I'm back from the marine institute, which runs its own survey ship. They want a torpedo-shaped autonomous underwater vehicle to map and photograph the seabed. Expect two vehicles a year. Their engineers will maintain it at sea, so every housing must come out on deck with hand tools.

**Diving**
- Salt water, down to 3,000 m.
- 20 hours at 1 m/s with all sensors on. Their deck charger suits 48 V batteries.
- Top speed 2.5 m/s.
- It must still turn and pitch when almost stopped, because they work along steep slopes.

**On the ship**
- The storage rack takes 3.4 m length, 0.7 m width and 1.2 m height, over everything.
- At most 350 kg in air. The crane lifts it by a two-leg sling; allow 2 g.

**Safety**
- If the battery, the computer or a seal fails, it must come up without a command.
- Nothing may drop off it on deck, and nobody should have to reach under it in the water.

**Instruments (sizes fixed)**
- On each side, one sonar array of 792 x 60 x 20 mm and one of 396 x 40 x 32 mm. Both must keep their aim at depth.
- Looking down: a camera of 90 x 128 mm and a flash of 90 x 170 mm, with at least 1.5 m between their centres, and a Doppler log of 114 x 172 mm.
- A magnetometer, 50 mm across and 470 mm long.
- An upward acoustic transducer, 100 mm across.
- Obstacle sounding ahead. At the surface, radio contact and a satellite position.

**Money**
They have about 150,000 euros per vehicle without the instruments. With two a year there is nothing to spread a tooling bill over.

**Design reasoning**

**What the dive, the crane and the rack demand**

At 3,000 m the sea presses with 1,025 x 9.81 x 3,000 = 30.2 MPa. That decides every dry space and every rotating seal. The crane is the worst load on the frame. I take 6.2 kN on two eyes, 3,100 N each, which is 2 g on 316 kg. Twenty hours at an estimated 130 W needs 2.6 kWh.

**A flooded frame instead of one strong hull**

The obvious torpedo is a single pressure hull. At 450 mm diameter, in the best aluminium, it needs a wall of about 31 mm. Two metres of that barrel weigh 229 kg without its ends. No crew lifts that out on deck with hand tools, and one bad seal would flood everything.

So the body floods, and only what must stay dry sits in small sealed barrels. Two 220 mm barrels side by side would fill the whole 450 mm body. The rack has length to spare, so the barrels lie in one row: sonar, control, battery, an oil-filled junction box, and motor drivers.

Four 6061-T6 beams of 20 x 60 mm run through three 5052 plate rings, end against two more, and are welded to all five. Hanging from the eyes, the stern bends the frame with 2.03 N/mm x 1,270² / 2 = 1.6 kN m. Shared by four beams, that is about 43 MPa at the ring-pin holes, against roughly 110 MPa yield beside a weld. Each titanium eye straddles a ring, and cleats through the ring tie its legs, so no thread carries the lift. Beside its hole an eye sees 3,100 / (2 x 13 x 10) = 12 MPa.

**Dry barrels for 30 MPa**

Titanium barrels would resist the sea best, but the price aim rules them out. Anodised 7075-T6 does the job with zinc anodes. The large barrels are 220 mm outside and 188 inside, the small ones 150 and 128. In the tubes, the stress peaks in the shallow waists where the clamps grip: 2 x 30.2 x 74² / (74² - 64²) = 240 MPa in a small barrel and 236 in a large one. The alloy yields near 500. 6061-T6, at about 275, would leave almost nothing.

A large end cap is 42 mm thick through its spigot and bends to about 220 MPa at its middle, so its ports stay away from there. Each cap has two O-rings. A large barrel is two tubes on an internal coupling.

**A skin that shrinks, sonars that must not**

Syntactic foam is both skin and buoyancy: sixteen blocks round four bays, and four quarters at the tail. Three of the keel blocks are polyethylene instead. They take the knocks and keep the weight low; in foam, the vehicle would need about 16 kg of lead to dive.

Foam shrinks at depth. Its M8 screws therefore clamp aluminium sleeves, and the block is held only through rubber washers. The arrays don't touch the foam. They stand on 73 mm posts from the lower beams. The nose is a flooded ASA shell, open in front for three sounders.

**Steering at almost no speed**

One propeller with rudders is cheaper, but at 0.2 m/s a rudder has 1/156 of its force at 2.5 m/s. I use four fixed, reversible thrusters on four fins. Upper against lower pitches the vehicle, and port against starboard turns it.

With its propeller in the same place but parallel to the hull, each would pull only 150 mm off the axis. Canted 20 degrees, its line of thrust passes 0.66 m from the point midway between the eyes. That costs 6% of the forward thrust. Opposite propellers have the same hand, so driving one against the other causes no roll. The upper and lower ones are right-handed and the side ones left-handed, which balances them when all push ahead.

Drag at 2.5 m/s is about 0.5 x 1,025 x 2.5² x 0.159 x 0.25 = 127 N, or 34 N along each thruster. I estimate 1.1 N m and 1,300 rpm. The motor gives 1.9 N m at 1,500 rpm, and 4 at peak, so it drives the 190 mm propeller without a gearbox.

**Thrusters that feel no depth**

In a dry pod, the sea would push the 12 mm shaft inward with 30.2 x 113 = 3.4 kN. A 6001 bearing is rated at about 2.4 kN static. So the pods are full of oil, and a sprung diaphragm keeps it 0.13 to 0.28 bar above the sea. The seal then holds back almost nothing. Along the shaft, the pair of 6001 bearings then takes little more than the thrust, about 2π x 4 / 0.12 = 210 N at peak torque.

**Power and wiring**

Two bought lithium-ion blocks hold 2,948 Wh at 46.8 V. Four drivers can draw 60 A together, within the blocks' 80 A. That current goes through a fuse and a contactor, then by one 15 mm cable straight to the driver barrel. Moulded wet cables lie in clips on the clamps' ears. Thruster leads follow slots in the fins.

**A weight that falls when the current stops**

A motor or a burn wire needs power to let go, and power may be what has failed. Here an electromagnet holds a latch shut under a steel weight of about 6.6 kg. Without current, the weight opens the latch itself.

- Under water the weight pulls on the magnet with 57 x 55 / 153 = 20 N. A 0.1 mm shim weakens the magnetism left in the iron, but whether 20 N beats that and the friction isn't shown; both have to be measured before release.
- At 2 g on deck it pulls with about 50 N. I estimate the hold at over 130 N.

On deck a steel pin blocks the latch. Before launch it is changed for a soluble pin, which dissolves in the water. The weight is always shed before recovery.

**Made two at a time**

Nothing needs a mould for injection or casting. Plates are laser-cut, barrels and pods turned, blocks milled, and beams sawn. Propellers, the fin cap and covers are sintered from nylon. The nose is formed over a simple plug.

**Putting it together, and getting back in**

The frame is welded on a jig. Lower clamps go on, the closed barrels drop in from above, and upper clamps hold them. Fins, tail foam, pods, cables and skin follow.

For service, any deck fittings come off first, then the top block with its four M8 screws, then the upper clamps. Over the sonar barrel, the transducer's bracket comes off too. The battery barrel lifts out between the eyes with 2 mm at each end, so nothing stands on the middle line of its caps.

**Check against the brief**

- 3,000 m: to be tested under pressure, barrel by barrel. The waists see 240 MPa, but ports in the caps and seal grooves in the couplings raise the stress there. Those peaks have to be worked out first.
- 20 h at 1 m/s: 0.9 x 2,948 / 130 = 20.4 h. That leaves no reserve for ageing cells or for the cold at depth; to be tested. Once they have lost 2%, 20 h is missed: will the institute take shorter dives then, or a longer, heavier vehicle with a bigger battery?
- 48 V charging: not shown. The blocks are full at 13 x 4.2 = 54.6 V, so the institute must tell us whether its charger stops there.
- 2.5 m/s: to be tested. At 1,300 rpm the pitch advances only 2.6 m/s, so the estimate leans on slowed water behind the hull; 1,500 rpm is in hand.
- Steering when almost stopped: provided for; to be tested.
- Rack: met, at 3,067 x 620 x 1,076 mm.
- Mass: not shown yet. The parts add up to about 316 kg of the 350, and the heavier weight and its foam, still to be sized, come on top; to be confirmed on the scales.
- 2 g lift: with upright sling legs, the eyes hold it at 12 MPa against about 275, and the beams at 43 against 110. Legs that slope to one hook pull harder and bend the rings, which must be calculated for the ship's sling. Rings, cleats and welds are then to be tested in a proof lift.
- Surfacing after a fault: missed if the control barrel floods fully. It would take in about 10 kg of water, and without the weight the vehicle has only about 8 kg of lift. The weight must shed well over 10 - 2 = 8 kg under water instead of 5.8, with foam added to carry it; its well, the magnet and the trim have to be worked out anew. Slow leaks, a flat battery and a silent computer are to be tested. Every dive costs a weight.
- Nothing dropped on deck, nobody underneath: the second is met, as both pins are worked on deck and the eyes are on top; the first is missed, since it holds only if the crew follows the order of the two pins. With the current off, pulling the steel pin too soon drops the weight on someone's feet, so it needs a catch that only the seated soluble pin frees.
- Instruments: all fit, with camera and flash 1,680 mm apart. The arrays' aim is to be tested at depth. The magnetometer hangs close under a thruster, whose field disturbs it, so it is no fine survey instrument there. It must move away from the motors, to a place found by measuring the field; that may cost drag and trim.
- Surface contact: the aerial's foot stands 373 mm above the hull's back; to be tested.
- Hand tools: met, with a deck hoist for the large barrels, whose caps have a thread for its eyebolt.
- Price: not costed; a full costing against the 150,000 euros is due before release. Aluminium barrels, direct drive and the absence of moulds serve it.

Two margins are thin. The vehicle floats by only about 2 kg, and its centre of mass lies an estimated 15 mm below its centre of buoyancy. Both are set by trimming in salt water.

**A vehicle that a flooded barrel can sink**

None of these changes is in the model that follows. The heavier weight, the pin's catch and the magnetometer's new place hold up its release, as do the calculations, the magnet's measurements and the costing named above; the battery and its charging wait for the institute's answers.

design.py (build123d, millimetres) builds the pieces and their assembly, and ends with product, the parts list, where each made piece names the folder of its shop programs. Part 1 of 4:

FILE: design.py
"""Deep-water survey vehicle: a flooded frame under syntactic foam, with sealed housings and four canted stern thrusters.

x runs aft from the nose, port is -y. Heights are taken from the hull's axis, which lies AXIS_Z above the floor.
"""
from collections import defaultdict, namedtuple
from math import atan, cos, degrees, hypot, pi, radians, sin, sqrt, tan

from build123d import *


# ---------------------------------------------------------------- kinds of feature
Drilling = namedtuple("Drilling", "at out d depth tap tap_depth sink ream", defaults=(0, 0, 0, False))
Pocket = namedtuple("Pocket", "x y length width r floor")
Block = namedtuple("Block", "bay base half bolts pockets")
Can = namedtuple("Can", "outside bore flange ports screw studs middle anode coil")  # middle: how far the fifth port is off the axis
Relief = namedtuple("Relief", "step length lead")  # a wider mouth, in which O-rings pass cross holes untouched
Array = namedtuple("Array", "x z size corner posts lead_z screw")
Strip = namedtuple("Strip", "t width runs holes")  # runs: (straight, bend angle, inside radius); holes: (run, along, y, d)
Module = namedtuple("Module", "x side length width levels feet", defaults=((),))
Card = namedtuple("Card", "x y side turn")
Chassis = namedtuple("Chassis", "can room length half modules boards")
Shoulder = namedtuple("Shoulder", "d length thread thread_l head head_t")  # a shoulder screw

PORT_THREAD, POWER_THREAD = 11.11, 19.05  # 7/16-20 and 3/4-16 UNF, the studs of wet-mate bulkhead connectors
PITCH = {3: 0.5, 4: 0.7, 5: 0.8, 6: 1, 8: 1.25, 10: 1.5, 12: 1.75, 24: 1.5, PORT_THREAD: 1.27, POWER_THREAD: 1.588}
TAP_DRILL = {3: 2.5, 4: 3.3, 5: 4.2, 6: 5, 8: 6.8, 10: 8.5, 12: 10.2, 24: 22.5, PORT_THREAD: 9.9, POWER_THREAD: 17.5}
CLEAR = {3: 3.4, 4: 4.5, 5: 5.5, 6: 6.6, 8: 9, 10: 11, 12: 13}
CAP_HEAD = {3: (5.5, 2.5), 4: (7, 3), 5: (8.5, 4), 6: (10, 5), 8: (13, 6), 10: (16, 8)}  # ISO 4762: head, key
SUNK_HEAD, SUNK_KEY = 2.24, {3: 2, 4: 2.5, 5: 3}  # ISO 10642: head in diameters, key
NUT_FLATS = {5: 8, 6: 10, 10: 16, 12: 18}
WASHER_T = 1.6  # ISO 7089 M8 and ISO 7093 M6
DRILL_POINT = 118
AFT, FORE, STARBOARD, PORT, UP, DOWN = (1, 0, 0), (-1, 0, 0), (0, 1, 0), (0, -1, 0), (0, 0, 1), (0, 0, -1)
SIDES = (-1, 1)
CORNERS = [(a, b) for a in SIDES for b in SIDES]
ON_BASE, FROM_TOP = (Align.CENTER, Align.CENTER, Align.MIN), (Align.CENTER, Align.CENTER, Align.MAX)


def polar(r, angle):
    return r * cos(radians(angle)), r * sin(radians(angle))


def tapped(at, out, size, depth):
    """A tapped hole, drilled three pitches deeper than its thread."""
    return Drilling(at, out, TAP_DRILL[size], depth + 3 * PITCH[size], size, depth)


def tapped_through(at, out, size, thickness):
    return tapped(at, out, size, thickness + 2 * PITCH[size])


def radial(r, angle, z):
    """Mouth and outward direction of a hole that points at the z axis."""
    return (*polar(r, angle), z), (*polar(1, angle), 0)


def well(x, y, d, floor):
    return Pocket(x, y, d, d, d / 2, floor)


# ---------------------------------------------------------------- hull
AXIS_Z = 361
HULL_R = 225
RING_X = (250, 670, 1230, 1790, 2350)
RING_T, RING_R = 10, 224
BAY_X = [(a + b) / 2 for a, b in zip(RING_X, RING_X[1:])]
SEAM, SEAM_Z = 0.5, 145
RING_SEAM = 2  # a painted block still drops into a bay that is 3 short and 0.1 degree askew
KEEL_SEAM = 3  # polyethylene also grows 2.4 mm a block in the sun
BLOCK_L = [b - a - RING_T - 2 * RING_SEAM for a, b in zip(RING_X, RING_X[1:])]
CROWN_HALF = 170
BAY_FLOAT, TRIM_FLOAT = (170, 160, 67), (130, 160, 32)  # bonded under the top blocks, over the housings
TRIM_FLOATS = [(1025, 0), (1440, 0), (1580, 0), (1960, 0), (1960, 1)]  # x and layer; they leave the hull level and 2 kg light
FLANK_BOLT_X, FLANK_BOLT_Z = {1: (820, 1130), 2: (1335, 1645), 3: (1915, 2225)}, 58
BOW_BOLT_X = (295, 625)  # these bolts lie under the short array
WELD_REBATE = 8  # at both ends of a flank block, for the 6 mm fillets between rings and beams
CROWN_BOLT_Y = 70
SLEEVE_D, SLEEVE_L, SLEEVE_HEAD, SLEEVE_HEAD_T = 13, 48, 22, 3
SLEEVE_BORE, SLEEVE_HOLE, SLEEVE_WELL = 8.5, 16, 25  # a block shrinks by up to 1.2 mm a sleeve at depth
PAD_T, PAD_FITTED = 3, 2.4  # the rubber washer under a sleeve's flange
SLEEVE_FLOOR = SLEEVE_L - PAD_FITTED
VENT_X, VENT_L, VENT_Y = 440, 260, 158
BLISTER_X, BLISTER_DROP, BLISTER_R, BLISTER_END_R, BLISTER_BLEND = (1799, 1885, 2130, 2325), 55, 215, 162, 8
BLISTER_FOOT = 168

# frame
BEAM_T, BEAM_H, BEAM_Y, BEAM_Z = 20, 60, 123, 55
FLANK_Y, BEAM_TOP = BEAM_Y + BEAM_T / 2, BEAM_Z + BEAM_H / 2
BEAM_X0, BEAM_X1 = RING_X[0] + RING_T / 2, RING_X[-1] - RING_T / 2
OPENING, OPENING_R, NOTCH_PLAY = (246, 280), 15, 0.2  # the notches are open inward, so a beam can't bind
RING_PIN, RING_PIN_PROUD, RING_PIN_Z = (6, 20), 5, 75  # each inner ring is clamped against four of these pins, which space and square it for welding
LUG_W, LUG_Z, LUG_HOLE_Y, LUG_HOLE_Z = 120, 88, 43, 111
MIDDLE_LUG = (50, 100)  # width and lower edge; a hand passes on each side of it to the plugs between the large housings
SADDLE_X = [(360, 560), (790, 1110), (1350, 1670), (1880, 2040, 2240)]
SADDLE_T, SADDLE_FOOT, SADDLE_HALF, SADDLE_EAR, SADDLE_TOP_HALF, SADDLE_R = 20, 45, 108.5, 105, 82, 3.5
SADDLE_DRAW = 0.25  # the gap under each ear that the screws draw on
SADDLE_HOLE_Y, SADDLE_HOLE_Z = 15, 129
SEAT_DEPTH, SEAT_LEAD = 1, 0.5  # the shallow waists in which saddles and straps grip the tubes
SADDLE_PLAY, STRAP_PLAY = 2, 0.4  # two saddles of a housing may be 2 off their pitch
SADDLE_INSERT = (8, 12, 16)  # a sleeve stands on this insert, so its screw clamps no plastic
CLIP_Y, CLIP_REACH, CLIP_T = 107, 14, 1.5
CLIP_HOLES = [tapped((s * CLIP_Y, SADDLE_EAR, 0), (0, 1, 0), 4, 12) for s in SIDES]
SADDLE_HOLES = [hole for s in SIDES for hole in (
    tapped((s * CROWN_BOLT_Y, SEAM_Z, 0), (0, 1, 0), *SADDLE_INSERT[1:]),
    Drilling((s * BEAM_Y, SADDLE_EAR, 0), (0, 1, 0), CLEAR[6], 22))]

# lifting eyes
EYE_T, EYE_Z, EYE_R, EYE_HOLE = 10, 256, 36, 46
EYE_SLOT, EYE_SLOT_L = 16, 44
EYE_CROTCH, EYE_BOLT_X, EYE_PLAY = 200, 21, 0.6
CLEAT, CLEAT_Z = (2 * EYE_R, 30, 10), 125
EYE_FOOT = CLEAT_Z - 18
CLEAT_HOLES = [Drilling((s * EYE_BOLT_X, CLEAT_Z, CLEAT[2]), UP, 10.2, CLEAT[2] + 1) for s in SIDES]

# nose
NOSE_L, NOSE_R, NOSE_WALL = RING_X[0] + RING_T / 2, 223, 4.5
NOSE_DRAFT = 3
NOSE_WINDOW, NOSE_SLIT, NOSE_SLIT_Z = (224, 78), 16, 151
NOSE_RING_T, NOSE_RING_R, NOSE_RING_HOLE = 20, 218.7, 170
NOSE_RING_X = NOSE_L - NOSE_RING_T
NOSE_SCREW_ANGLES = range(30, 360, 60)
NOSE_SCREW_R = 224.2
NOSE_FLOAT_R, NOSE_FLOAT_Y, NOSE_FLOAT_T, NOSE_FLOAT_BOLT = 205, 68, 70, (110, 110)
ANODE_D, ANODE_T, ANODE_AT = 55, 22, (72, -108)  # forward, where their weight levels the vehicle
ANODE_HOLES = [tapped_through((s * ANODE_AT[0], ANODE_AT[1], NOSE_RING_T), UP, 6, NOSE_RING_T) for s in SIDES]
NOSE_FLOAT_POCKETS = [well(NOSE_FLOAT_BOLT[0], s * NOSE_FLOAT_BOLT[1], d, floor) for s in SIDES for d, floor in ((SLEEVE_WELL, SLEEVE_FLOOR), (SLEEVE_HOLE, 0))]
NOSE_EYE, NOSE_EYE_R, NOSE_EYE_HOLE = (12, 126), 16, 16
NOSE_EYE_BOLT_Z = (158, 184)
NOSE_EYE_STRAP = [(12, 140), (90, 140), (200, 196), (NOSE_RING_X, 196), (NOSE_RING_X, 146), (195, 146), (105, 112), (12, 112)]
NOSE_CLEAT, NOSE_CLEAT_Z, NOSE_CLEAT_BOLT = (40, 50, 50), 146, 35
NOSE_EYE_HOLES = [Drilling((NOSE_RING_X - NOSE_CLEAT[0] / 2, z, EYE_T), UP, CLEAR[8], EYE_T + 1) for z in NOSE_EYE_BOLT_Z]
NOSE_CLEAT_HOLES = [hole for z in NOSE_EYE_BOLT_Z for hole in (
    tapped((NOSE_CLEAT[0] / 2, 0, z - NOSE_CLEAT_Z), PORT, 8, 18),
    Drilling((0, NOSE_CLEAT_BOLT, z - NOSE_CLEAT_Z), FORE, CLEAR[8], NOSE_CLEAT[0] + 1))]
SOUNDER_D, SOUNDER_L, SOUNDER_SEAT, SOUNDER_FAN = 60, 40, 184, 20
STEM_L = 20  # M12 stems of sounders and deck fittings
SOCKET_L, UNIT_PLUG_D, UNIT_PLUG_L, PLUG_WAY = 10, 16, 32, 18  # every potted unit has a socket; its lead is threaded by this slim plug

# sonar arrays
MAIN = Array(1270, -12, (792, 60, 20), 8, (-360, -110, 110, 360), -12, "Screw M6x100")
SHORT = Array(BAY_X[0], -35, (396, 40, 32), 12, (-130, 130), -28, "Screw M6x110")
ARRAY_BACK, ARRAY_PLAY, ARRAY_SINK = 206, 1.5, 7  # the arrays stand on the lower beams, clear of the foam
POST_Z, POST_D, POST_BORE, POST_L = -33, 12, 7, ARRAY_BACK - FLANK_Y
LEAD_HOLE, INSERT_D, INSERT_L = 25, 10, 16
LEAD_ROOM = Pocket(SHORT.x - BAY_X[0], -16, 32, 56, 12, 190)  # in a bow flank block's inner face: the plug goes over the lower beam here

# fittings on the back
STUB_X, STUB_D, STUB_TOP = 598, 100, 376
STUB_COLLAR_D, STUB_COLLAR_TOP = 106, 246
STUB_FOOT, STUB_NECK, STUB_SHOULDER, STUB_SCREWS = 144, 52, 205, 12
PLINTH_X, PLINTH, PLINTH_Z, PLINTH_EDGE, PLINTH_WALL = 839, (246, 70, 38), 218, 14, 4
KNOB_X, KNOB_D, KNOB_H = (745, 824, 903), 40, (26, 33, 33)
PLINTH_SCREW_X, PLINTH_SEAT = (784, 938), 24
PROBE_X, PROBE_ANGLE, PROBE_D, PROBE_PROUD, PROBE_L = 787, 51, 24, 5, 34
PROBE_AT = (PROBE_X - BAY_X[1], *polar(HULL_R + 3, PROBE_ANGLE))
PROBE_HOLE = tapped(PROBE_AT, (0, *polar(1, 45)), PROBE_D, 30)._replace(depth=60)

# tail
TAIL_X0, TAIL_X1 = RING_X[-1] + RING_T / 2 + SEAM, 2950
TAIL_ARC = ((TAIL_X0, 224), (2680, 160), (TAIL_X1, 35))
FIN_T = 8
TAIL_ROOM, TAIL_ROOM_X = 62, 2800
TAIL_BOLT_X, TAIL_SLEEVE_L, TAIL_SEAT, TAIL_SEAT_D = (2490, 2690), 96, 26.5, 14
TAIL_SLEEVE_FLOOR = TAIL_SEAT + TAIL_SLEEVE_L - PAD_FITTED
SPINE_D, SPINE_WALL, SPINE_X0, SPINE_X1 = 55, 12, RING_X[-1] + RING_T / 2, 2720
SPAR_T, SPAR_H, SPAR_X1 = 12, 30, 2675
SPAR_R = sqrt(SPINE_D ** 2 - FIN_T ** 2) / 2
FIN_BOLT_X, FIN_BOLT_R = (2450, 2550, 2650), 43
SPINE_HOLES = [tapped_through(*radial(TAIL_SEAT, angle, x - SPINE_X0), 8, SPINE_WALL) for x in TAIL_BOLT_X for angle in range(45, 360, 90)]
SPAR_HOLES = [tapped_through((x - SPINE_X0, FIN_BOLT_R - SPAR_R - SPAR_H / 2, SPAR_T / 2), UP, 8, SPAR_T) for x in FIN_BOLT_X]
TAIL_CABLE, TAIL_CABLE_D, SEAM_CABLE_Z = 32, 26, 120
GROMMET_WAY = 22  # a thruster's plug draws back 30 into it, and passes right through
TAIL_WAYS = [*[(a * TAIL_CABLE, b * TAIL_CABLE) for a, b in CORNERS], *[(0, s * SEAM_CABLE_Z) for s in SIDES]]
TRIM_Y = 82  # lead discs go here or on the anodes' screws, as the tank test asks
TRIM_HOLES = [tapped_through((s * TRIM_Y, 0, 0), DOWN, 6, RING_T) for s in SIDES]
FIN_TANG = [(2400, 28), (2725, 28), (2735, 5), (2948, 5), (2948, 33), (2915, 54)]
CAP_Z, FIN_SPAN = 365, 310
UPPER_FIN_EDGE = ((2400, 40), (2660, CAP_Z))
UPPER_FIN = [(2985, CAP_Z), (2900, CAP_Z), (2900, 430), (2745, 430), (2705, CAP_Z), *UPPER_FIN_EDGE[::-1]]
LOWER_FIN = [(2975, FIN_SPAN), (2560, FIN_SPAN), (2400, 55)]
SIDE_FIN = [(2950, FIN_SPAN), (2600, FIN_SPAN), (2520, 200), (2440, 213), (2362, 222), (2362, 28)]
CAP_ROWS = [(CAP_Z, 2638, 2992, 16), (382, 2642, 3002, 27), (450, 2690, 3020, 32), (525, 2745, 3036, 31), (572, 2785, 3018, 26), (598, 2850, 2990, 18)]  # z, front, back, half thickness
CAP_ROOM = [(425, 2700, 2985, 25), (500, 2752, 3003, 26), (560, 2800, 2995, 21)]
CAP_BOLTS, CAP_SEAT = ((2780, 402), (2870, 402)), 16
CAP_VENT_X, AIR_VENT, PRINT_PLAY = 2890, 4, 0.4  # trapped air would spoil the trim
AERIAL_X, AERIAL_TOP, AERIAL_D, AERIAL_SUNK = 2950, 715, 20, 70
KEEL_X, KEEL_D, KEEL_CAP = (2515, 2985), 50, 24
KEEL_Z = -FIN_SPAN - KEEL_D / 2
KEEL_CLIP_X, KEEL_CLIP_R = (2610, 2900), 294
HOSE_D, HOSE_BORE, HOSE_GRIP, HOSE_R, HOSE_TURN, HOSE_RISE = 22, UNIT_PLUG_D - 0.5, UNIT_PLUG_L, 65, 80, 58

# thrusters: z runs aft from the centre of the dome, +x points at the hull's axis
POD_X, POD_OUT, POD_CANT, POD_D = 2805, 230, 20, 76
POD_R = POD_D / 2
POD_ROLL = {"upper": 0, "port": 90, "lower": 180, "starboard": 270}
HEAD_Z, TUBE_Z, CONE_Z, TAPER_Z, POD_END, POD_END_D = 12, 55, 165, 178, 215, 40
# inside the pod
FIT, SEAL_GRIP, CUP_BORE, CUP_SQUEEZE = 0.05, 0.06, 20, 0.6
OIL_ROOM, OIL_ROOM_Z, ENCODER_D, HEAD_SPIGOT, HEAD_END = 50, 52, 22, 62, 77  # dome and head have the diaphragm's bore
DOME_ROOM_Z, SPRING_WELL, SPRING_Z = -5, (15, 31), -24
DOME_VENT, DOME_VENT_R, DOME_VENTS = 3, 10, 6
DOME_SCREW_R, DOME_SCREW_Z, DOME_SCREW_WELL, POD_SCREW_ANGLES = 33, 2, 6, (30, 150, 270)
SPRING_D, SPRING_WIRE, SPRING_COILS, SPRING_FREE = 30, 2, 4, 50  # 0.28 bar when full, 0.13 when empty
PISTON_D, PISTON_L, PISTON_EDGE, PISTON_RECESS = 42, 15, 3, 2
PISTON_STROKE, PISTON_SPARE = 15, 4  # 25 ml in all; as filled, 7 are left for warm oil
PISTON_Z = DOME_ROOM_Z + PISTON_SPARE
SPRING_L = PISTON_Z + PISTON_RECESS - SPRING_Z
PISTON_STEM, STEM_PLAY = Shoulder(6, 30, 5, 6, 10, 4), 0.2  # it fills its guide over the whole stroke; its head ends the stroke and shows the oil level
STEM_STOP_Z = DOME_ROOM_Z + PISTON_STROKE + PISTON_RECESS - PISTON_STEM.length
PISTON_HOLE = tapped((0, 0, PISTON_RECESS), DOWN, PISTON_STEM.thread, PISTON_STEM.thread_l + 1.5)
DIAPHRAGM_D, DIAPHRAGM_SEAT, DIAPHRAGM_T, DIAPHRAGM_FOLD_Z = 58, 1.2, 0.6, 5.5  # the fold moves half as far as the piston, and stays on its skirt
WIRE_WAY_R, WIRE_WAY_D, POD_PORT_Z, POD_PORT_R, POD_PORT_FACE = 19, 6, 33, 36, 23
POD_SCREW_Z, POD_SCREW_R = (62, 158), 37.7
POD_CORD, POD_GROOVE, HEAD_GROOVE_Z, CONE_GROOVE_Z = 2, (2.7, 1.5), 69, 149
POD_RELIEF, PILOT_PLAY = Relief(1, 11, 2.2), 0.2  # a free ring stands 0.5 out of its groove
MOTOR_BORE, STATOR_Z, WINDING, ROTOR_Z, ROTOR_D = 64, (91, 135), 7, (89, 137), 34
FRONT_BEARING, THRUST_BEARING, WET_BEARING = (10, 15.1, 26, 8), (12, 17.1, 28, 8), (12, 14.9, 21, 5)  # 6000, 6001, 6801
THRUST_Z, SEAL_ROOM, SEAT_Z, SEAT_END, SEAT_D = 147, 25, 196, 204, 23  # the seal's room follows EN 12756, size 12, 40 long
CUP_LEAD, CUP_LEAD_ANGLE = 1.5, 20  # the lead-in of EN 12756 for the seat's rubber cup
WET_Z, WALL_BORE = 207, 17  # a wall backs the seal's seat, and keeps it off the wet bearing
PRESS, SLIP, WAVE_WASHER = 0.01, 0.03, (21, 25.8, 1)  # the steel bearings sit on m5, in H7
THRUST_END = THRUST_Z + 2 * THRUST_BEARING[3]
BORE_CLIP, SHAFT_CLIP = (22, 1.1), (11.5, 1.1)  # grooves of DIN 472 21 and DIN 471 12
WET_END = WET_Z + WET_BEARING[3]
RETAINER, RETAINER_SCREW_R, RETAINER_ANGLES = (24, 58, 3), 22, (90, 210, 330)  # a driver reaches its screws past the rotor
RETAINER_Z = THRUST_Z - RETAINER[2]
PENCIL, PENCIL_STUD, PENCIL_Z = (10, 30), 6, 49.5  # the pod's anode; it reaches tube and cone by their screws, in bare threads and in countersinks cut after anodising
SHAFT_Z, SHAFT_D, ROTOR_SEAT, SHAFT_COLLAR = (62, 243), 12, 15, 16.5
DRIVE_PIN, DRIVE_PIN_Z, ENCODER_MAGNET = (4, 24), 221, (6, 3)
HUB_Z, HUB_D, HUB_BORE, HUB_PLAY = (217, 247), (38, 30), 12.1, 0.3
PROP_PITCH = 120  # 2.5 m/s takes about 1,300 rpm and 1.1 N m
BLADE = [(12, 22, 9), (20, 26, 8.5), (28, 30, 7.8), (36, 35, 7), (46, 40, 6), (62, 43, 4.5), (78, 37, 3.2), (89, 25, 2.6), (95, 9, 2)]  # radius, chord, thickness
BLADE_SECTION = [(-0.5, 0), (-0.35, 0.37), (0, 0.5), (0.35, 0.37), (0.5, 0)]
SPINNER_END, SPINNER_TIP, SPINNER_SEAT, SPINNER_WELL = 272, 14, 263, 10
SPINNER_SPIGOT = HUB_Z[1] - SHAFT_Z[1]  # it seats on the shaft's end, so the screw doesn't load the drive pin
STRAP_Z, STRAP_T, STRAP_W, STRAP_FOOT, STRAP_WRAP, STRAP_HOLE = 110, 2, 40, 21, 75, 10
LINER_T, LINER_SQUEEZE = 3, 0.6
STRAP_R = POD_R - SEAT_DEPTH + LINER_T - LINER_SQUEEZE
STRAP_RISE = ((STRAP_R + 2 * STRAP_T) * cos(radians(STRAP_WRAP)) - FIN_T / 2 - 2 * STRAP_T) / sin(radians(STRAP_WRAP))
STRAP_HALF = (STRAP_R + 2 * STRAP_T) * sin(radians(STRAP_WRAP)) + STRAP_RISE * cos(radians(STRAP_WRAP)) + STRAP_FOOT
POD_STRAP = Strip(STRAP_T, STRAP_W,
                  [(STRAP_FOOT, STRAP_WRAP, STRAP_T), (STRAP_RISE, -2 * STRAP_WRAP, STRAP_R), (STRAP_RISE, STRAP_WRAP, STRAP_T), (STRAP_FOOT, 0, 0)],
                  [(0, STRAP_HOLE, 0, CLEAR[6]), (3, STRAP_FOOT - STRAP_HOLE, 0, CLEAR[6])])
FIN_PLUG_NOTCH, FIN_CABLE_SLOT, FIN_CABLE_REACH = (38, 93), 9, 200
FIN_DRAW_SLOT = (18, 114)  # with the covers off, the plug draws back 24 in it
COVER_Z, COVER_X, COVER_W, COVER_T = 38, (39, 103), 68, 3  # over the pod's plug and anode, on both faces of a fin
COVER_ROOM, COVER_WALL = 8, 2  # it swells over the plug, which is thicker than the plate
COVER_SCREWS = [(48, 27.5), (88, -27.5)]
HEAD_PORT = tapped(*radial(POD_PORT_R, 0, POD_PORT_Z), PORT_THREAD, 16)
PENCIL_HOLE = tapped(*radial(POD_R, 0, PENCIL_Z), 5, PENCIL_STUD + 1.5)
FILL_Z, FILL_VALVE, FILL_VALVE_SUNK = 172, (5, 8), 11  # under the filling plug; it keeps the compensator charged when the hose comes off
OIL_SINK = 5 * SUNK_HEAD + 2 * (POD_R - POD_SCREW_R)
BLEED_HOLE = tapped(*radial(POD_R, 90, POD_PORT_Z), 5, 17)._replace(sink=OIL_SINK)
FILL_HOLE = tapped(*radial(POD_R, 270, FILL_Z), FILL_VALVE[0], FILL_VALVE_SUNK + FILL_VALVE[1] + 2)._replace(depth=POD_R - SEAL_ROOM / 2 + 1, sink=OIL_SINK)
HEAD_HOLES = [*[tapped((*polar(DOME_SCREW_R, a), HEAD_Z), DOWN, 3, 8) for a in POD_SCREW_ANGLES],
              *[tapped(*radial(HEAD_SPIGOT / 2 + POD_RELIEF.step, a, POD_SCREW_Z[0]), 4, 10) for a in POD_SCREW_ANGLES],
              *[Drilling((s * WIRE_WAY_R, 0, HEAD_END), UP, WIRE_WAY_D, HEAD_END - OIL_ROOM_Z + 1) for s in SIDES], BLEED_HOLE]
POD_TUBE_HOLES = [Drilling(*radial(POD_R, a, z), CLEAR[4], 9, sink=4 * SUNK_HEAD + 2 * (POD_R - POD_SCREW_R)) for z in POD_SCREW_Z for a in POD_SCREW_ANGLES]
CONE_HOLES = [*[tapped(*radial(MOTOR_BORE / 2 + POD_RELIEF.step, a, POD_SCREW_Z[1]), 4, 11) for a in POD_SCREW_ANGLES],
              *[tapped((*polar(RETAINER_SCREW_R, a), THRUST_Z), DOWN, 3, 8) for a in RETAINER_ANGLES], FILL_HOLE]
RETAINER_HOLES = [Drilling((*polar(RETAINER_SCREW_R, a), 0), DOWN, CLEAR[3], RETAINER[2] + 1, sink=3 * SUNK_HEAD) for a in RETAINER_ANGLES]

# pressure housings
# Nothing stands on the upright middle line of a large cap, so its housing lifts out past the eyes.
LARGE, SMALL = Can(220, 188, 22, 45, 5, 57, 76, (0, -76), 30), Can(150, 128, 16, 30, 4, 40, 0, (-50, 0), 24)
TOP_PORT = 44
# The battery's ports as (y, z). None faces a plug of the control housing, so each plug there draws back 37 or more, and is reached from above.
BATTERY_PORTS, BATTERY_ANODE = {(1, 1): (LARGE.ports, LARGE.ports), (0, 0): (LARGE.middle, 0), (-1, 1): (-76, 12), (-1, -1): (-72, -24)}, (74, -36)
CAPS = {"Large cap": (LARGE, None), "Battery cap": (LARGE, (LARGE.ports, LARGE.ports)),
        "Small cap": (SMALL, None), "Driver cap": (SMALL, (TOP_PORT, 0))}  # with the place of the power port; a cap's x points up
LARGE_TUBE, SMALL_TUBE, JUNCTION_TUBE = 215, 250, 72
SONAR_X, CONTROL_X, BATTERY_X, JUNCTION_X, DRIVER_X = BAY_X[0], BAY_X[1], BAY_X[2], SADDLE_X[3][0], 2140
JUNCTION_WAY = [(0, 0, 20), (22, 0, 0)]  # out of its saddle, and aft past the bolts of the eye
SPIGOT, SPIGOT_PLAY, SPIGOT_GROOVES = 20, 0.1, (4, 11.5)  # H8/f7
CORD, GROOVE = 3.53, (4.8, 2.75)  # ISO 3601 cord and its groove
BORE_LEAD = (0.8, 2.2)
CAP_SCREW_ANGLES = range(30, 360, 60)
BOND_ANGLES, BOND_WASHER = (90, 270), {4: (4.3, 8, 0.5), 5: (5.3, 10, 0.6)}  # DIN 6798 A under two screws of each cap, in spot faces cut after anodising
JACK_ANGLES = (15, 135, 255)  # screws in these threads push a cap off its tube
COUPLING_LAND, COUPLING_SPIGOT, COUPLING_BORE, COUPLING_GROOVES = 10, 37, 166, (20, 28)
LOCK_Z, LOCK_ANGLES, LOCK_RELIEF = 9, (0, 120, 240), Relief(1.5, 14, 4)  # a free ring stands 0.8 out of its groove
LOCK_HOLES = [Drilling(*radial(LARGE.bore / 2 + LOCK_RELIEF.step, a, s * (COUPLING_LAND / 2 + LOCK_Z)), 6.1, 5.5) for s in SIDES for a in LOCK_ANGLES]
LARGE_BODY = 2 * LARGE_TUBE + COUPLING_LAND
STUD_L, PLUG_L, ELBOW_Z, ELBOW_REACH = 12, 50, 19, 28
POWER_Z, POWER_REACH, POWER_CABLE = 20, 34, 15
BUTTON, BUTTON_STUD = (24, 10), 10  # a cap's anode: across flats, high
KEY_X = CONTROL_X - LARGE_BODY / 2 - LARGE.flange / 2  # a pin under the front cap clocks the heading unit to the frame
KEY_ARM, KEY_PIN = (SADDLE_X[1][0] - SADDLE_T / 2 - KEY_X + 12, 50, 30), (8, 40)
KEY_ARM_HOLES = [Drilling((12 - KEY_ARM[0], 0, KEY_ARM[2] / 2), UP, KEY_PIN[0], KEY_ARM[2] + 3, ream=True),
                 *[tapped((0, s * SADDLE_HOLE_Y, 0), AFT, 6, 18) for s in SIDES]]

# battery
CELL_D, CELL_L, CELL_PITCH = 18.4, 65, 19  # 18650 cells
PACK_L, PACK_X, PACK_WAY = 152, -142, 18
PACK_D, PACK_CELLS = (186, 160), (65, 52)  # the outer layer fills the tube, and the inner one the coupling
PLATE_D, PLATE_T, TIE_ROD, ROD_SLEEVE = 187, 10, 400, 8
DIODE_Z, CONTACTOR_Z, FUSE_Z, RELAY_Z, SWITCHGEAR_SCREW_Y = 77, 45, -45, -74, 26
PRECHARGE_AT = (-49, 42)  # y and z; this relay stands upright beside the contactor
PRECHARGE_SCREWS = [(PRECHARGE_AT[0], PRECHARGE_AT[1] + s * SWITCHGEAR_SCREW_Y) for s in SIDES]
PLATE_HOLES = [*[Drilling((s * LARGE.studs, 0, PLATE_T), UP, CLEAR[6], PLATE_T + 1) for s in SIDES],
               *[tapped_through((s * SWITCHGEAR_SCREW_Y, z, PLATE_T), UP, 4, PLATE_T) for s in SIDES for z in (DIODE_Z, CONTACTOR_Z, FUSE_Z, RELAY_Z)],
               *[tapped_through((*at, PLATE_T), UP, 4, PLATE_T) for at in PRECHARGE_SCREWS]]

# electronics
SHEET, DECK_Z, DECK_FLANGE, DECK_LIP, LIP_START, BUSH_D = 2, -18, 30, 12, 15, 12
EAR_W, EAR_RUN, LOCATING_PIN = 20, 4, 28
PILLAR, PILLAR_INSET, LEVEL, HEADER_Z = 8, 5, 15, 14
BOARD, BOARD_INSET, STANDOFF_D = (76, 70, 1.6), 4, 4.2
BOARD_HOLES = [(a * (BOARD[0] / 2 - BOARD_INSET), b * (BOARD[1] / 2 - BOARD_INSET)) for a, b in CORNERS]
BOARD_IN, BOARD_OUT = (-31, 0), (31, 0)  # middles of the terminal blocks
PLUG_PROUD = 10  # a mated terminal plug, beyond the board's edge
COIL_Y, SUPPLY_Y, SIGNAL_Y, ENCODER_PLUG_X, CAN_PLUG_X, LEAK_PLUG_X, PIN_PLUG_X = 18, 18, 31, -23.5, -9.4, -20, -20  # where the other plugs stand
BRANCH, BRANCH_Z, BRANCH_FEED = (34, 20, 50), 14, 20  # the drivers' fuse holder, on their cap under the power port
BRANCH_FOOT, BRANCH_SCREW_Y = (54, 10, 4), 22
BRANCH_SCREW_Z = BRANCH_Z + BRANCH_FOOT[1] / 2
LEAK_PROBE, LEAK_RISE, COIL_PITCH = (24, 12, 4), 10, 4
PC104 = (95.89, 90.17)
PC104_FEET = [(v - PC104[0] / 2, PC104[1] / 2 - u) for u, v in ((5.08, 5.08), (85.09, 5.08), (8.89, 90.81), (82.55, 90.81))]  # the holes of PC/104
MODULES = {"Heading unit": Module(-150, 1, 58, 44, 2),  # at the far end from the converter, the computer and the 48 V leads
           "Acoustic modem": Module(-45, 1, 100, 70, 2), "Control computer": Module(98, 1, *PC104, 3, PC104_FEET),
           "Network switch": Module(-120, -1, 70, 54, 1), "Converter": Module(-10, -1, 100, 60, 1),
           "Sonar transceiver": Module(0, 1, 136, 64, 2), "Sounder module": Module(-54, -1, 40, 86, 1), "Payload computer": Module(26, -1, *PC104, 1, PC104_FEET)}
CONTROL_CHASSIS = Chassis(LARGE, LARGE_BODY / 2 - SPIGOT, 372, 70, list(MODULES)[:5], [Card(115, 0, -1, 180)])
SONAR_CHASSIS = Chassis(SMALL, SMALL_TUBE / 2 - SPIGOT, 196, 52, list(MODULES)[5:], [])
DRIVER_CHASSIS = Chassis(SMALL, SMALL_TUBE / 2 - SPIGOT, 196, 52, [],
                         [Card(x, 4, side, turn) for side in (1, -1) for x, turn in ((-37, 180), (41, 0))])  # back to back, their plugs toward the caps

# keel instruments
TRAY, TRAY_SCREW_X, SENSOR_SCREWS = (100, 2 * FLANK_Y - 1, 6), 35, 20
CAMERA_X, LOG_X, FLASH_X = BAY_X[0], 1955, DRIVER_X
CAMERA, LOG, FLASH = (90, 128), (114, 172), (90, 170)
SENSOR_PLUG_Z, SENSOR_PLUG_L, WINDOW_PLAY = 30, 24, 6

# ballast release, from the latch's pivot
PIVOT_X, PIVOT_Z, PIVOT_D, PIVOT_BORE = 1427, -135, 6, 6.1
LATCH_T, LATCH_SLOT, LATCH_SWING = 10, (-57, 22, 10.6), 99  # it swings until it meets the wall of the well
MAGNET_X, MAGNET_D, MAGNET_L, KEEPER_T = 153, 32, 22, 7
MAGNET_SHIM = 0.1  # this gap kills the remanence
KEEPER_GROOVE = (1, 0.5)  # two cross its face and flood its screw hole, so the sea can't press it fast to the magnet
RELEASE_X = (SADDLE_X[2][0] + SADDLE_T / 2 - PIVOT_X, SADDLE_X[2][1] - SADDLE_T / 2 - PIVOT_X)
RELEASE_W, RELEASE_Z = 70, (-9, 21)
KEEPER_Z = RELEASE_Z[0] - MAGNET_L - MAGNET_SHIM - KEEPER_T
# The keeper rocks 3 degrees on its screw, and a spring lays it flat on the magnet. On the safing pin the latch stands 1.1 above the screw's head
# and could rise 1.5 more, so the stack may be a millimetre off either way; without a pin it hangs on that head.
KEEPER_SCREW, KEEPER_SPRING = Shoulder(5, 12, 4, 5, 9, 3), (6, 9.5, 3)
KEEPER_SEAT = KEEPER_Z - KEEPER_SPRING[2]
PIVOT = Shoulder(PIVOT_D - SLIP, RELEASE_W, 5, 9.5, 10, 4.5)  # ISO 7379, through the body, so the latch can be taken out
HOOK_Z, LATCH_BACK, LATCH_TIP = -29, -49, 204
LATCH = [(-11, LATCH_BACK), (LATCH_TIP, LATCH_BACK), (LATCH_TIP, -43), (MAGNET_X + 16, KEEPER_SEAT), (MAGNET_X - 18, KEEPER_SEAT), (MAGNET_X - 18, HOOK_Z),
         (0.5, HOOK_Z), (0.5, -16), (11, -8), (11, 11), (-11, 11)]
HANGER_D, ROLLER_D = 10, 14
HANGER, TIE_PIN = ((x, HOOK_Z + ROLLER_D / 2) for x in (55, 99))  # both pass aft of the hanging latch as the weight is lifted in
WEIGHT_L, WEIGHT_BAR, WEIGHT_GAP, WEIGHT_TOP = 120, 60, 36, -10.5
GUIDE_X, GUIDE_Y, GUIDE_D, GUIDE_PROUD = 14, 26, 8, 9
GUIDE_TIP, GUIDE_CONE, GUIDE_COLLAR, GUIDE_SHANK, GUIDE_PRESS = 3, 7, (11, 1), 16, 0.08  # coned, so that a tilted weight can't wedge
STOP_X = HANGER[0] + WEIGHT_L / 2 + 10  # two screw heads keep the latch from shutting on a weight that is off its pins
FORK_X, FORK_L, FORK_Y, FORK_H, FORK_SLOT = 192, 40, (-16, 64), 55, (11, 29)  # its starboard cheek guides the safing pin from a funnel
SAFING_X, SAFING_D, SAFING_L, SAFING_Y, SAFING_RECESS = 184, 8, 136, 108, 60
SAFING_Z, SAFING_TIP = LATCH_BACK - SAFING_D / 2, (3, 8)  # its cone lifts the latch
LAUNCH_X, LAUNCH_Z, LAUNCH_L, LAUNCH_HEAD = 198, SAFING_Z - 0.4, 32, (12, 8)  # the soluble pin goes in freely while the safing pin carries the latch
PIN_SWITCH_Y, PIN_SWITCH, PIN_SWITCH_HEAD = 50, (10, 37), (14, 5)
SAFING_WAY = Drilling((PIVOT_X + SAFING_X - BAY_X[2], -SAFING_Y, -PIVOT_Z - SAFING_Z), PORT, 12, 30)
WEIGHT_WELL, LATCH_WELL = (93, 250, 170), (-30, 70, 34)
FORK_HOLES = [*[tapped((0, s * 9, 0), UP, 5, 12) for s in SIDES],
              Drilling((SAFING_X - FORK_X, FORK_Y[1], SAFING_Z - RELEASE_Z[0]), STARBOARD, SAFING_D + 0.1, FORK_Y[1] - FORK_Y[0] + 1, sink=16),
              Drilling((LAUNCH_X - FORK_X, FORK_Y[0], LAUNCH_Z - RELEASE_Z[0]), PORT, SAFING_D + 0.1, FORK_Y[1] - FORK_Y[0] + 1, sink=9),
              tapped((SAFING_X - FORK_X, PIN_SWITCH_Y, 0), UP, PIN_SWITCH[0], PIN_SWITCH[1] + 2.5)]
RELEASE_SCREWS = [Drilling((x, y, RELEASE_Z[1]), UP, CLEAR[5], 32, sink=5 * SUNK_HEAD) for x, y in ((MAGNET_X, 0), *[(FORK_X, hole.at[1]) for hole in FORK_HOLES[:2]])]
STOP_HOLES = [tapped_through((STOP_X, s * GUIDE_Y, RELEASE_Z[0]), DOWN, 8, RELEASE_Z[1] - RELEASE_Z[0]) for s in SIDES]
RELEASE_HOLES = [Drilling((0, RELEASE_W / 2, 0), STARBOARD, PIVOT_D, RELEASE_W + 1), *RELEASE_SCREWS, *STOP_HOLES,
                 *[Drilling((GUIDE_X, s * GUIDE_Y, RELEASE_Z[0]), DOWN, GUIDE_D, 33, ream=True) for s in SIDES],
                 *[tapped((x, s * SADDLE_HOLE_Y, -SADDLE_HOLE_Z - PIVOT_Z), out, 6, 18) for x, out in zip(RELEASE_X, (FORE, AFT)) for s in SIDES]]
LATCH_HOLES = [Drilling((0, 0, LATCH_T), UP, PIVOT_BORE, LATCH_T + 3, ream=True), Drilling((MAGNET_X, KEEPER_SEAT, LATCH_T / 2), (0, 1, 0), CLEAR[KEEPER_SCREW.d], KEEPER_SEAT - LATCH_BACK + 1)]
WEIGHT_HOLES = [*[Drilling((x, WEIGHT_BAR / 2, z), STARBOARD, HANGER_D - 0.03, WEIGHT_BAR + 3, ream=True) for x, z in (HANGER, TIE_PIN)],
                *[Drilling((GUIDE_X, s * ((WEIGHT_BAR + WEIGHT_GAP) / 2 - GUIDE_Y), WEIGHT_TOP), UP, GUIDE_D + 1, WEIGHT_BAR + 1) for s in SIDES]]  # through, so they drain

# brackets
STUB_BRACKET = Strip(4, LUG_W, [(48, 90, 5), (82, 0, 0)],
                     [*[(0, 24, s * LUG_HOLE_Y, CLEAR[10]) for s in SIDES], (1, 58, 0, PLUG_WAY), *[(1, 58 + a * STUB_SCREWS, b * STUB_SCREWS, CLEAR[5]) for a, b in CORNERS]])
FAN_T, FAN_LEG_Z, FAN_FOOT, FAN_HOLE, FAN_SCREW_Y = 3, 100, 32, 12, 35
FAN_FACET = 2 * SOUNDER_SEAT * tan(radians(SOUNDER_FAN / 2))
FAN_WING = (FAN_LEG_Z - FAN_FACET / 2) / cos(radians(SOUNDER_FAN))
FAN_LEG = NOSE_RING_X - (NOSE_R - SOUNDER_SEAT) - FAN_WING * sin(radians(SOUNDER_FAN))
FAN_CUT, FAN_KNEE = (2 * FAN_T * tan(radians(a / 2)) for a in (SOUNDER_FAN, 90 - SOUNDER_FAN))
FAN_TIP = FAN_LEG_Z + FAN_T + FAN_FOOT
SOUNDER_BRACKET = Strip(FAN_T, 130,
                        [(FAN_FOOT, 90, FAN_T), (FAN_LEG - 2 * FAN_T - FAN_KNEE, SOUNDER_FAN - 90, FAN_T), (FAN_WING - FAN_KNEE - FAN_CUT, -SOUNDER_FAN, FAN_T),
                         (FAN_FACET - 2 * FAN_CUT, -SOUNDER_FAN, FAN_T), (FAN_WING - FAN_KNEE - FAN_CUT, SOUNDER_FAN - 90, FAN_T),
                         (FAN_LEG - 2 * FAN_T - FAN_KNEE, 90, FAN_T), (FAN_FOOT, 0, 0)],
                        [*[(run, along, s * FAN_SCREW_Y, 7.5) for run, along in ((0, FAN_HOLE), (6, FAN_FOOT - FAN_HOLE)) for s in SIDES],
                         (2, FAN_WING - FAN_KNEE - FAN_FACET / 2, 0, CLEAR[12]), *[(run, FAN_FACET / 2 - FAN_CUT, 0, CLEAR[12]) for run in (3, 4)]])
NOSE_RING_HOLES = [*[tapped(*radial(NOSE_RING_R, a + 90, NOSE_RING_T / 2), 5, 13) for a in NOSE_SCREW_ANGLES],
                   *[tapped_through((a * NOSE_FLOAT_BOLT[0], b * NOSE_FLOAT_BOLT[1], 0), DOWN, 8, NOSE_RING_T) for a, b in CORNERS],
                   *ANODE_HOLES,
                   *[tapped_through((EYE_T / 2 + NOSE_CLEAT_BOLT, z, 0), DOWN, 8, NOSE_RING_T) for z in NOSE_EYE_BOLT_Z],
                   *[tapped_through((a * FAN_SCREW_Y, b * (FAN_TIP - FAN_HOLE), 0), DOWN, 6, NOSE_RING_T) for a, b in CORNERS]]
NOSE_HOLES = [Drilling(*radial(HULL_R, a, NOSE_RING_T / 2), CLEAR[5], 9, sink=5 * SUNK_HEAD + 2 * (HULL_R - NOSE_SCREW_R)) for a in NOSE_SCREW_ANGLES]
NOSE_VENTS = [Drilling(*radial(HULL_R, a, NOSE_RING_T + 12), 8, 10) for a in (0, 180)]


def ring_pin_holes(level, side=1):
    return [Drilling((x + (RING_T + RING_PIN[0]) / 2 - BEAM_X0, side * BEAM_T / 2, level * (RING_PIN_Z - BEAM_Z)), (0, side, 0), RING_PIN[0], BEAM_T + 3, ream=True) for x in RING_X[1:-1]]


def beam_holes(level):
    """Holes of an upper (1) or lower (-1) beam, from its front end."""
    edge = [x for bay in SADDLE_X for x in bay] + [x + s * TRAY_SCREW_X for x in (CAMERA_X, LOG_X, FLASH_X) for s in SIDES if level < 0]
    return [*[tapped_through((x - BEAM_X0, BEAM_T / 2, level * (FLANK_BOLT_Z - BEAM_Z)), STARBOARD, 8, BEAM_T) for bay in FLANK_BOLT_X.values() for x in bay],
            *[tapped((x - BEAM_X0, 0, level * BEAM_H / 2), (0, 0, level), 6, 13) for x in sorted(edge)],
            *[tapped_through((x - BEAM_X0, BEAM_T / 2, SHORT.z + BEAM_Z), STARBOARD, 8, BEAM_T) for x in BOW_BOLT_X if level < 0],
            *[tapped_through((array.x + x - BEAM_X0, BEAM_T / 2, POST_Z + BEAM_Z), STARBOARD, 6, BEAM_T) for array in (SHORT, MAIN) for x in array.posts if level < 0],
            *ring_pin_holes(level)]


def crown(bay, *pockets):
    """A top or bottom block. Like all blocks it has x from the middle of its bay, and z outward from the hull's axis."""
    bolts = [(x - BAY_X[bay], s * CROWN_BOLT_Y) for x in (SADDLE_X[bay][0], SADDLE_X[bay][-1]) for s in SIDES]
    return Block(bay, SEAM_Z, CROWN_HALF, bolts, [p._replace(x=p.x - BAY_X[bay]) for p in pockets])


def flank(bay, *pockets):
    bolts = [(x, s * FLANK_BOLT_Z) for x in FLANK_BOLT_X[bay] for s in SIDES] if bay else [(x, SHORT.z) for x in BOW_BOLT_X]
    return Block(bay, FLANK_Y, SEAM_Z - SEAM, [(x - BAY_X[bay], y) for x, y in bolts], [p._replace(x=p.x - BAY_X[bay]) for p in pockets])


def array_flank(bay, side, array=MAIN, run_out=0):
    length, width, _ = (size + 2 * ARRAY_PLAY for size in array.size)
    holes = [well(array.x, -side * array.lead_z, LEAD_HOLE, 0), *[well(array.x + x, -side * POST_Z, SLEEVE_HOLE, 0) for x in array.posts]]
    return flank(bay, Pocket(array.x, -side * array.z, length + run_out, width, array.corner, ARRAY_BACK - 1), *[p for p in holes if RING_X[bay] < p.x < RING_X[bay + 1]])


EYE_SLOTS = [Pocket(x, 0, 2 * EYE_SLOT_L, EYE_SLOT, EYE_SLOT / 2, 0) for x in RING_X[2:4]]
DRAINS = [Pocket(BAY_X[1], 0, 220, 40, 20, 0)]
BLOCKS = {
    "Bow top block": crown(0, well(STUB_X, 0, STUB_COLLAR_D + 4, 0), *[Pocket(VENT_X, s * (VENT_Y + 15), VENT_L, 30, 12, 0) for s in SIDES]),
    "Fore top block": crown(1, Pocket(PLINTH_X, 0, PLINTH[0] + 1, PLINTH[1] + 1, (PLINTH[1] + 1) / 2, PLINTH_Z), EYE_SLOTS[0],
                            *[well(x, 0, LEAD_HOLE, 0) for x in KNOB_X], *[well(x, 0, INSERT_D, PLINTH_Z - INSERT_L) for x in PLINTH_SCREW_X]),
    "Middle top block": crown(2, *EYE_SLOTS),
    "Aft top block": crown(3, EYE_SLOTS[1]),
    "Bow bottom block": crown(0, well(CAMERA_X, 0, CAMERA[0] + WINDOW_PLAY, 0)),
    "Fore bottom block": crown(1, *DRAINS),
    "Middle bottom block": crown(2, *[Pocket(PIVOT_X + x, 0, length, width, 12, 0) for x, length, width in (WEIGHT_WELL, LATCH_WELL)],
                                 Pocket(PIVOT_X + SAFING_X, -SAFING_Y - SAFING_RECESS / 2, SAFING_RECESS, SAFING_RECESS, 12, SAFING_WAY.at[2] - SAFING_WAY.d)),
    "Blister block": crown(3, well(LOG_X, 0, LOG[0] + WINDOW_PLAY, 0), well(FLASH_X, 0, FLASH[0] + WINDOW_PLAY, 0)),
    "Bow flank block": array_flank(0, -1, SHORT, 36),
    "Fore port block": array_flank(1, -1), "Fore starboard block": array_flank(1, 1),
    "Middle port block": array_flank(2, -1), "Middle starboard block": array_flank(2, 1),
    "Aft flank block": flank(3),
}
BLOCK_HOLES = {"Fore bottom block": [PROBE_HOLE], "Middle bottom block": [SAFING_WAY]}
INNER_POCKETS = {"Bow flank block": [LEAD_ROOM]}
KEEL_BLOCKS = ["Bow bottom block", "Fore bottom block", "Middle bottom block", "Blister block"]
BALLAST_BLOCKS = [name for name in KEEL_BLOCKS if name != "Fore bottom block"]
BLOCK_END = {name: BLOCK_L[block.bay] / 2 - (KEEL_SEAM - RING_SEAM) * (name in BALLAST_BLOCKS) for name, block in BLOCKS.items()}


# ---------------------------------------------------------------- features that many pieces share
def facing(at, out, across=None):
    """The place whose z axis points along out."""
    return Plane(origin=at, z_dir=out, x_dir=across).location


def disc(d, z0, z1, mode=Mode.ADD):
    with Locations((0, 0, min(z0, z1))):
        Cylinder(d / 2, abs(z1 - z0), align=ON_BASE, mode=mode)


def bore(d, z0, z1):
    disc(d, z0, z1, Mode.SUBTRACT)


def slab(x, y, z, mode=Mode.ADD):
    """A box between two values on each axis."""
    with Locations((min(x), min(y), min(z))):
        Box(*(abs(b - a) for a, b in (x, y, z)), align=Align.MIN, mode=mode)


def lathe_cut(*points, mode=Mode.ADD):
    """Revolves an outline of (diameter, z) about z."""
    with BuildSketch(Plane.XZ, mode=Mode.PRIVATE) as outline:
        Polygon(*[(d / 2, z) for d, z in points], align=None)
    revolve(outline.sketch.faces(), Axis.Z, mode=mode)


def groove(root, z, width):
    lathe_cut((root, z), (root + 20, z), (root + 20, z + width), (root, z + width), mode=Mode.SUBTRACT)


def hexagon(flats, z0, z1, mode=Mode.ADD):
    with BuildSketch(Plane.XY.offset(z0), mode=Mode.PRIVATE) as outline:
        RegularPolygon(flats / 2, 6, major_radius=False)
    extrude(outline.sketch, z1 - z0, mode=mode)


def socket(z):
    """The M12 socket of a potted unit, under its face at z."""
    disc(12, z - SOCKET_L, z)


def rims(builder, *circles):
    """The circular edges about z at these (diameter, z)."""
    return [e for e in builder.edges().filter_by(GeomType.CIRCLE) for d, z in circles
            if abs(2 * e.radius - d) < 0.01 and (e.arc_center - Vector(0, 0, z)).length < 0.01]


def drill(holes):
    for hole in holes:
        with BuildPart(mode=Mode.PRIVATE) as cutter:
            lathe_cut((0, 2), (hole.d, 2), (hole.d, -hole.depth), (0, -hole.depth - hole.d / 2 / tan(radians(DRILL_POINT / 2))))
            if hole.tap:
                disc(hole.tap, -hole.tap_depth, 2)
            if hole.sink:
                lathe_cut((0, 0), (hole.sink, 0), (0, -hole.sink / 2))
        add(facing(hole.at, hole.out) * cutter.part, mode=Mode.SUBTRACT)


def mill_pockets(pockets):
    for p in pockets:
        with BuildSketch(Plane.XY.offset(p.floor), mode=Mode.PRIVATE) as outline:
            with Locations((p.x, p.y)):
                if p.length == 2 * p.r:
                    Circle(p.r)
                elif p.width == 2 * p.r:
                    SlotOverall(p.length, p.width)
                else:
                    RectangleRounded(p.length, p.width, p.r)
        extrude(outline.sketch, 2 * HULL_R, mode=Mode.SUBTRACT)

def block_pockets(block):
    """All pockets of a foam block, with the wells and holes of its bolt sleeves."""
    return [*block.pockets, *[well(x, y, SLEEVE_WELL, block.base + SLEEVE_FLOOR) for x, y in block.bolts], *[well(x, y, SLEEVE_HOLE, 0) for x, y in block.bolts]]


def strip_place(strip, run, along=0, y=0):
    """A place on the underside of one of a folded strip's straights."""
    place = Location()
    for length, angle, radius in strip.runs[:run]:
        centre = radius + strip.t if angle > 0 else -radius
        place = place * Pos(length, 0, centre) * Rot(0, -angle, 0) * Pos(0, 0, -centre)
    return place * Pos(along, y, 0)


def folded(strip):
    with BuildPart() as piece:
        for run, (length, angle, radius) in enumerate(strip.runs):
            with Locations(strip_place(strip, run)):
                Box(length, strip.width, strip.t, align=(Align.MIN, Align.CENTER, Align.MIN))
            if angle:
                end = strip_place(strip, run, length)
                with BuildSketch(Plane(end * Pos(0, 0, strip.t / 2) * Rot(0, 90, 0))):
                    Rectangle(strip.t, strip.width)
                centre = end * Pos(0, 0, radius + strip.t if angle > 0 else -radius)
                revolve(axis=Axis(centre.position, (0, -angle, 0)), revolution_arc=abs(angle))
        for run, along, y, d in strip.holes:
            with Locations(strip_place(strip, run, along, y)):
                bore(d, 0, strip.t)
    return piece.part


# ---------------------------------------------------------------- skin
def make_hull_block(name):
    block = BLOCKS[name]
    with BuildPart() as piece:
        with BuildSketch(Plane.YZ):
            Circle(HULL_R)
            with Locations((0, block.base)):
                Rectangle(2 * block.half, HULL_R, align=(Align.CENTER, Align.MIN), mode=Mode.INTERSECT)
        extrude(amount=BLOCK_END[name], both=True)
        mill_pockets(block_pockets(block))
        drill(BLOCK_HOLES.get(name, ()))
        if block.base == FLANK_Y:
            with GridLocations(2 * BLOCK_END[name], 0, 2, 1):
                slab((-WELD_REBATE, WELD_REBATE), (-HULL_R, HULL_R), (FLANK_Y, FLANK_Y + WELD_REBATE), Mode.SUBTRACT)
        for room in INNER_POCKETS.get(name, ()):
            with BuildSketch():
                with Locations((room.x, room.y)):
                    RectangleRounded(room.length, room.width, room.r)
            extrude(amount=room.floor, mode=Mode.SUBTRACT)
    return piece.part


def make_blister_block():
    """The last bottom block swells into a teardrop about an axis below the hull's."""
    block = BLOCKS["Blister block"]
    x0, x1, x2, x3 = (x - BAY_X[block.bay] for x in BLISTER_X)
    with BuildPart() as piece:
        Cylinder(HULL_R, BLOCK_L[block.bay] + 100, rotation=(0, 90, 0))
        with BuildSketch(Plane((0, 0, BLISTER_DROP), AFT, STARBOARD)):
            with BuildLine():
                Line((x1, BLISTER_R), (x2, BLISTER_R))
                TangentArc((x1, BLISTER_R), (x0, BLISTER_END_R), tangent=(-1, 0))
                TangentArc((x2, BLISTER_R), (x3, BLISTER_END_R), tangent=(1, 0))
                Polyline((x0, BLISTER_END_R), (x0, 0), (x3, 0), (x3, BLISTER_END_R))
            make_face()
        revolve(axis=Axis((0, 0, BLISTER_DROP), AFT))
        fillet(piece.edges(Select.NEW), BLISTER_BLEND)
        with BuildSketch(Plane.YZ):
            Polygon((0, SEAM_Z), (BLISTER_FOOT, SEAM_Z), (BLISTER_FOOT + HULL_R, SEAM_Z + HULL_R), (0, SEAM_Z + HULL_R), align=None)
            mirror(about=Plane.YZ)
        extrude(amount=BLOCK_END["Blister block"], both=True, mode=Mode.INTERSECT)
        mill_pockets(block_pockets(block))
    return piece.part


def make_tail_block():
    """A quarter of the tail, which lies in the corner between two fins; x from its front face."""
    with BuildPart() as piece:
        with BuildSketch():
            with BuildLine():
                flow = ThreePointArc(*[(x - TAIL_X0, r) for x, r in TAIL_ARC])
                Polyline(flow @ 1, (TAIL_X1 - TAIL_X0, 0), (0, 0), flow @ 0)
            make_face()
        revolve(axis=Axis.X, revolution_arc=90)
        slab((0, TAIL_X1), (FIN_T / 2, HULL_R), (FIN_T / 2, HULL_R), Mode.INTERSECT)
        with BuildSketch():
            RectangleRounded(2 * (TAIL_ROOM_X - TAIL_X0), 2 * TAIL_ROOM, 12)
        extrude(amount=TAIL_ROOM, mode=Mode.SUBTRACT)
        with Locations(*[Pos(x - TAIL_X0, 0, 0) * Rot(-45, 0, 0) for x in TAIL_BOLT_X]):
            bore(SLEEVE_HOLE, 0, HULL_R)
            bore(SLEEVE_WELL, TAIL_SLEEVE_FLOOR, HULL_R)
    return piece.part


def make_nose_float():
    with BuildPart() as piece:
        with BuildSketch() as outline:
            Circle(NOSE_FLOAT_R)
            split(bisect_by=Plane.YZ.offset(NOSE_FLOAT_Y))
            fillet(outline.vertices().group_by(Axis.X)[0], 10)
        extrude(amount=NOSE_FLOAT_T)
        mill_pockets(NOSE_FLOAT_POCKETS)
    return piece.part


def make_float(size):
    with BuildPart() as piece:
        Box(*size)
    return piece.part


def sleeve(length):
    """Takes a bolt's pull, 7.5 kN or 135 MPa at its foot, and lets the foam shrink round it at depth."""
    with BuildPart() as piece:
        disc(SLEEVE_HEAD, 0, SLEEVE_HEAD_T)
        disc(SLEEVE_D, -length, 0)
        chamfer(rims(piece, (SLEEVE_D, -length)), 0.3)
        bore(SLEEVE_BORE, -length, SLEEVE_HEAD_T)
    return piece.part


def make_bolt_sleeve():
    return sleeve(SLEEVE_L)


def make_tail_sleeve():
    return sleeve(TAIL_SLEEVE_L)


def nose_form(inset, skirt=0):
    """The nose as a solid, so far inside its skin; z runs forward from its rim."""
    centre = NOSE_L - NOSE_R
    r, z = polar(NOSE_R - inset, NOSE_DRAFT)
    with BuildPart() as form:
        with BuildSketch(Plane.XZ):
            with BuildLine():
                dome = CenterArc((0, centre), NOSE_R - inset, NOSE_DRAFT, 90 - NOSE_DRAFT)
                Polyline(dome @ 1, (0, -skirt), (r + (centre + z + skirt) * tan(radians(NOSE_DRAFT)), -skirt), dome @ 0)
            make_face()
        revolve(axis=Axis.Z)
    return form.part


def make_nose():
    with BuildPart() as piece:
        add(nose_form(0))
        add(nose_form(NOSE_WALL), mode=Mode.SUBTRACT)
        with BuildSketch():
            SlotOverall(*NOSE_WINDOW)
            with Locations((NOSE_SLIT_Z / 2, 0)):
                SlotOverall(NOSE_SLIT_Z, NOSE_SLIT)
        extrude(amount=NOSE_L + 1, mode=Mode.SUBTRACT)
        drill(NOSE_HOLES + NOSE_VENTS)
    return piece.part


POD_IN_FIN = Pos(POD_X, POD_OUT) * Rot(0, 0, -POD_CANT)  # x along the pod, y outboard
FIN_HOLES = [tapped_through(tuple((POD_IN_FIN * Pos(COVER_Z + s * y, -x, FIN_T)).position), UP, 4, FIN_T) for x, y in COVER_SCREWS for s in SIDES]


def fin(outline, holes):
    """A plate with x along the hull and y outward, notched for its pod, the pod's plug and its cable."""
    with BuildPart() as piece:
        with BuildSketch() as plate:
            Polygon(*FIN_TANG, *outline, align=None)
            fillet(plate.vertices().group_by(Axis.Y)[-1], 8)
            with Locations(POD_IN_FIN):
                with Locations((POD_END / 2, 0)):
                    SlotCenterToCenter(POD_END, POD_D + 1, mode=Mode.SUBTRACT)
                with Locations((COVER_Z, 0)):
                    Rectangle(*FIN_PLUG_NOTCH, align=(Align.CENTER, Align.MAX), mode=Mode.SUBTRACT)
                with Locations((POD_PORT_Z, 0)):
                    Rectangle(*FIN_DRAW_SLOT, align=(Align.CENTER, Align.MAX), mode=Mode.SUBTRACT)
                    Rectangle(FIN_CABLE_SLOT, FIN_CABLE_REACH, align=(Align.CENTER, Align.MAX), mode=Mode.SUBTRACT)
                with Locations((POD_PORT_Z - 8, 8 - FIN_CABLE_REACH)):
                    Circle(17, mode=Mode.SUBTRACT)
                with Locations(*[(STRAP_Z, s * (STRAP_HALF - STRAP_HOLE)) for s in SIDES]):
                    Circle(4, mode=Mode.SUBTRACT)
            with Locations(*[(x, FIN_BOLT_R) for x in FIN_BOLT_X]):
                Circle(CLEAR[8] / 2, mode=Mode.SUBTRACT)
            with Locations((2600, 108)):  # a lightening slot
                SlotOverall(190, 60, mode=Mode.SUBTRACT)
        extrude(amount=FIN_T)
        drill(holes)
    return piece.part


UPPER_FIN_HOLES = FIN_HOLES + [Drilling((x, r, FIN_T), UP, CLEAR[5], FIN_T + 1) for x, r in CAP_BOLTS]
LOWER_FIN_HOLES = FIN_HOLES + [Drilling((x, KEEL_CLIP_R, FIN_T), UP, CLEAR[5], FIN_T + 1) for x in KEEL_CLIP_X]


def make_upper_fin():
    return fin(UPPER_FIN, UPPER_FIN_HOLES)


def make_lower_fin():
    return fin(LOWER_FIN, LOWER_FIN_HOLES)


def make_side_fin():
    return fin(SIDE_FIN, FIN_HOLES)


COVER_HOLES = [Drilling((x, y, COVER_T), UP, CLEAR[4], COVER_T + 1, sink=4 * SUNK_HEAD) for x, y in COVER_SCREWS]
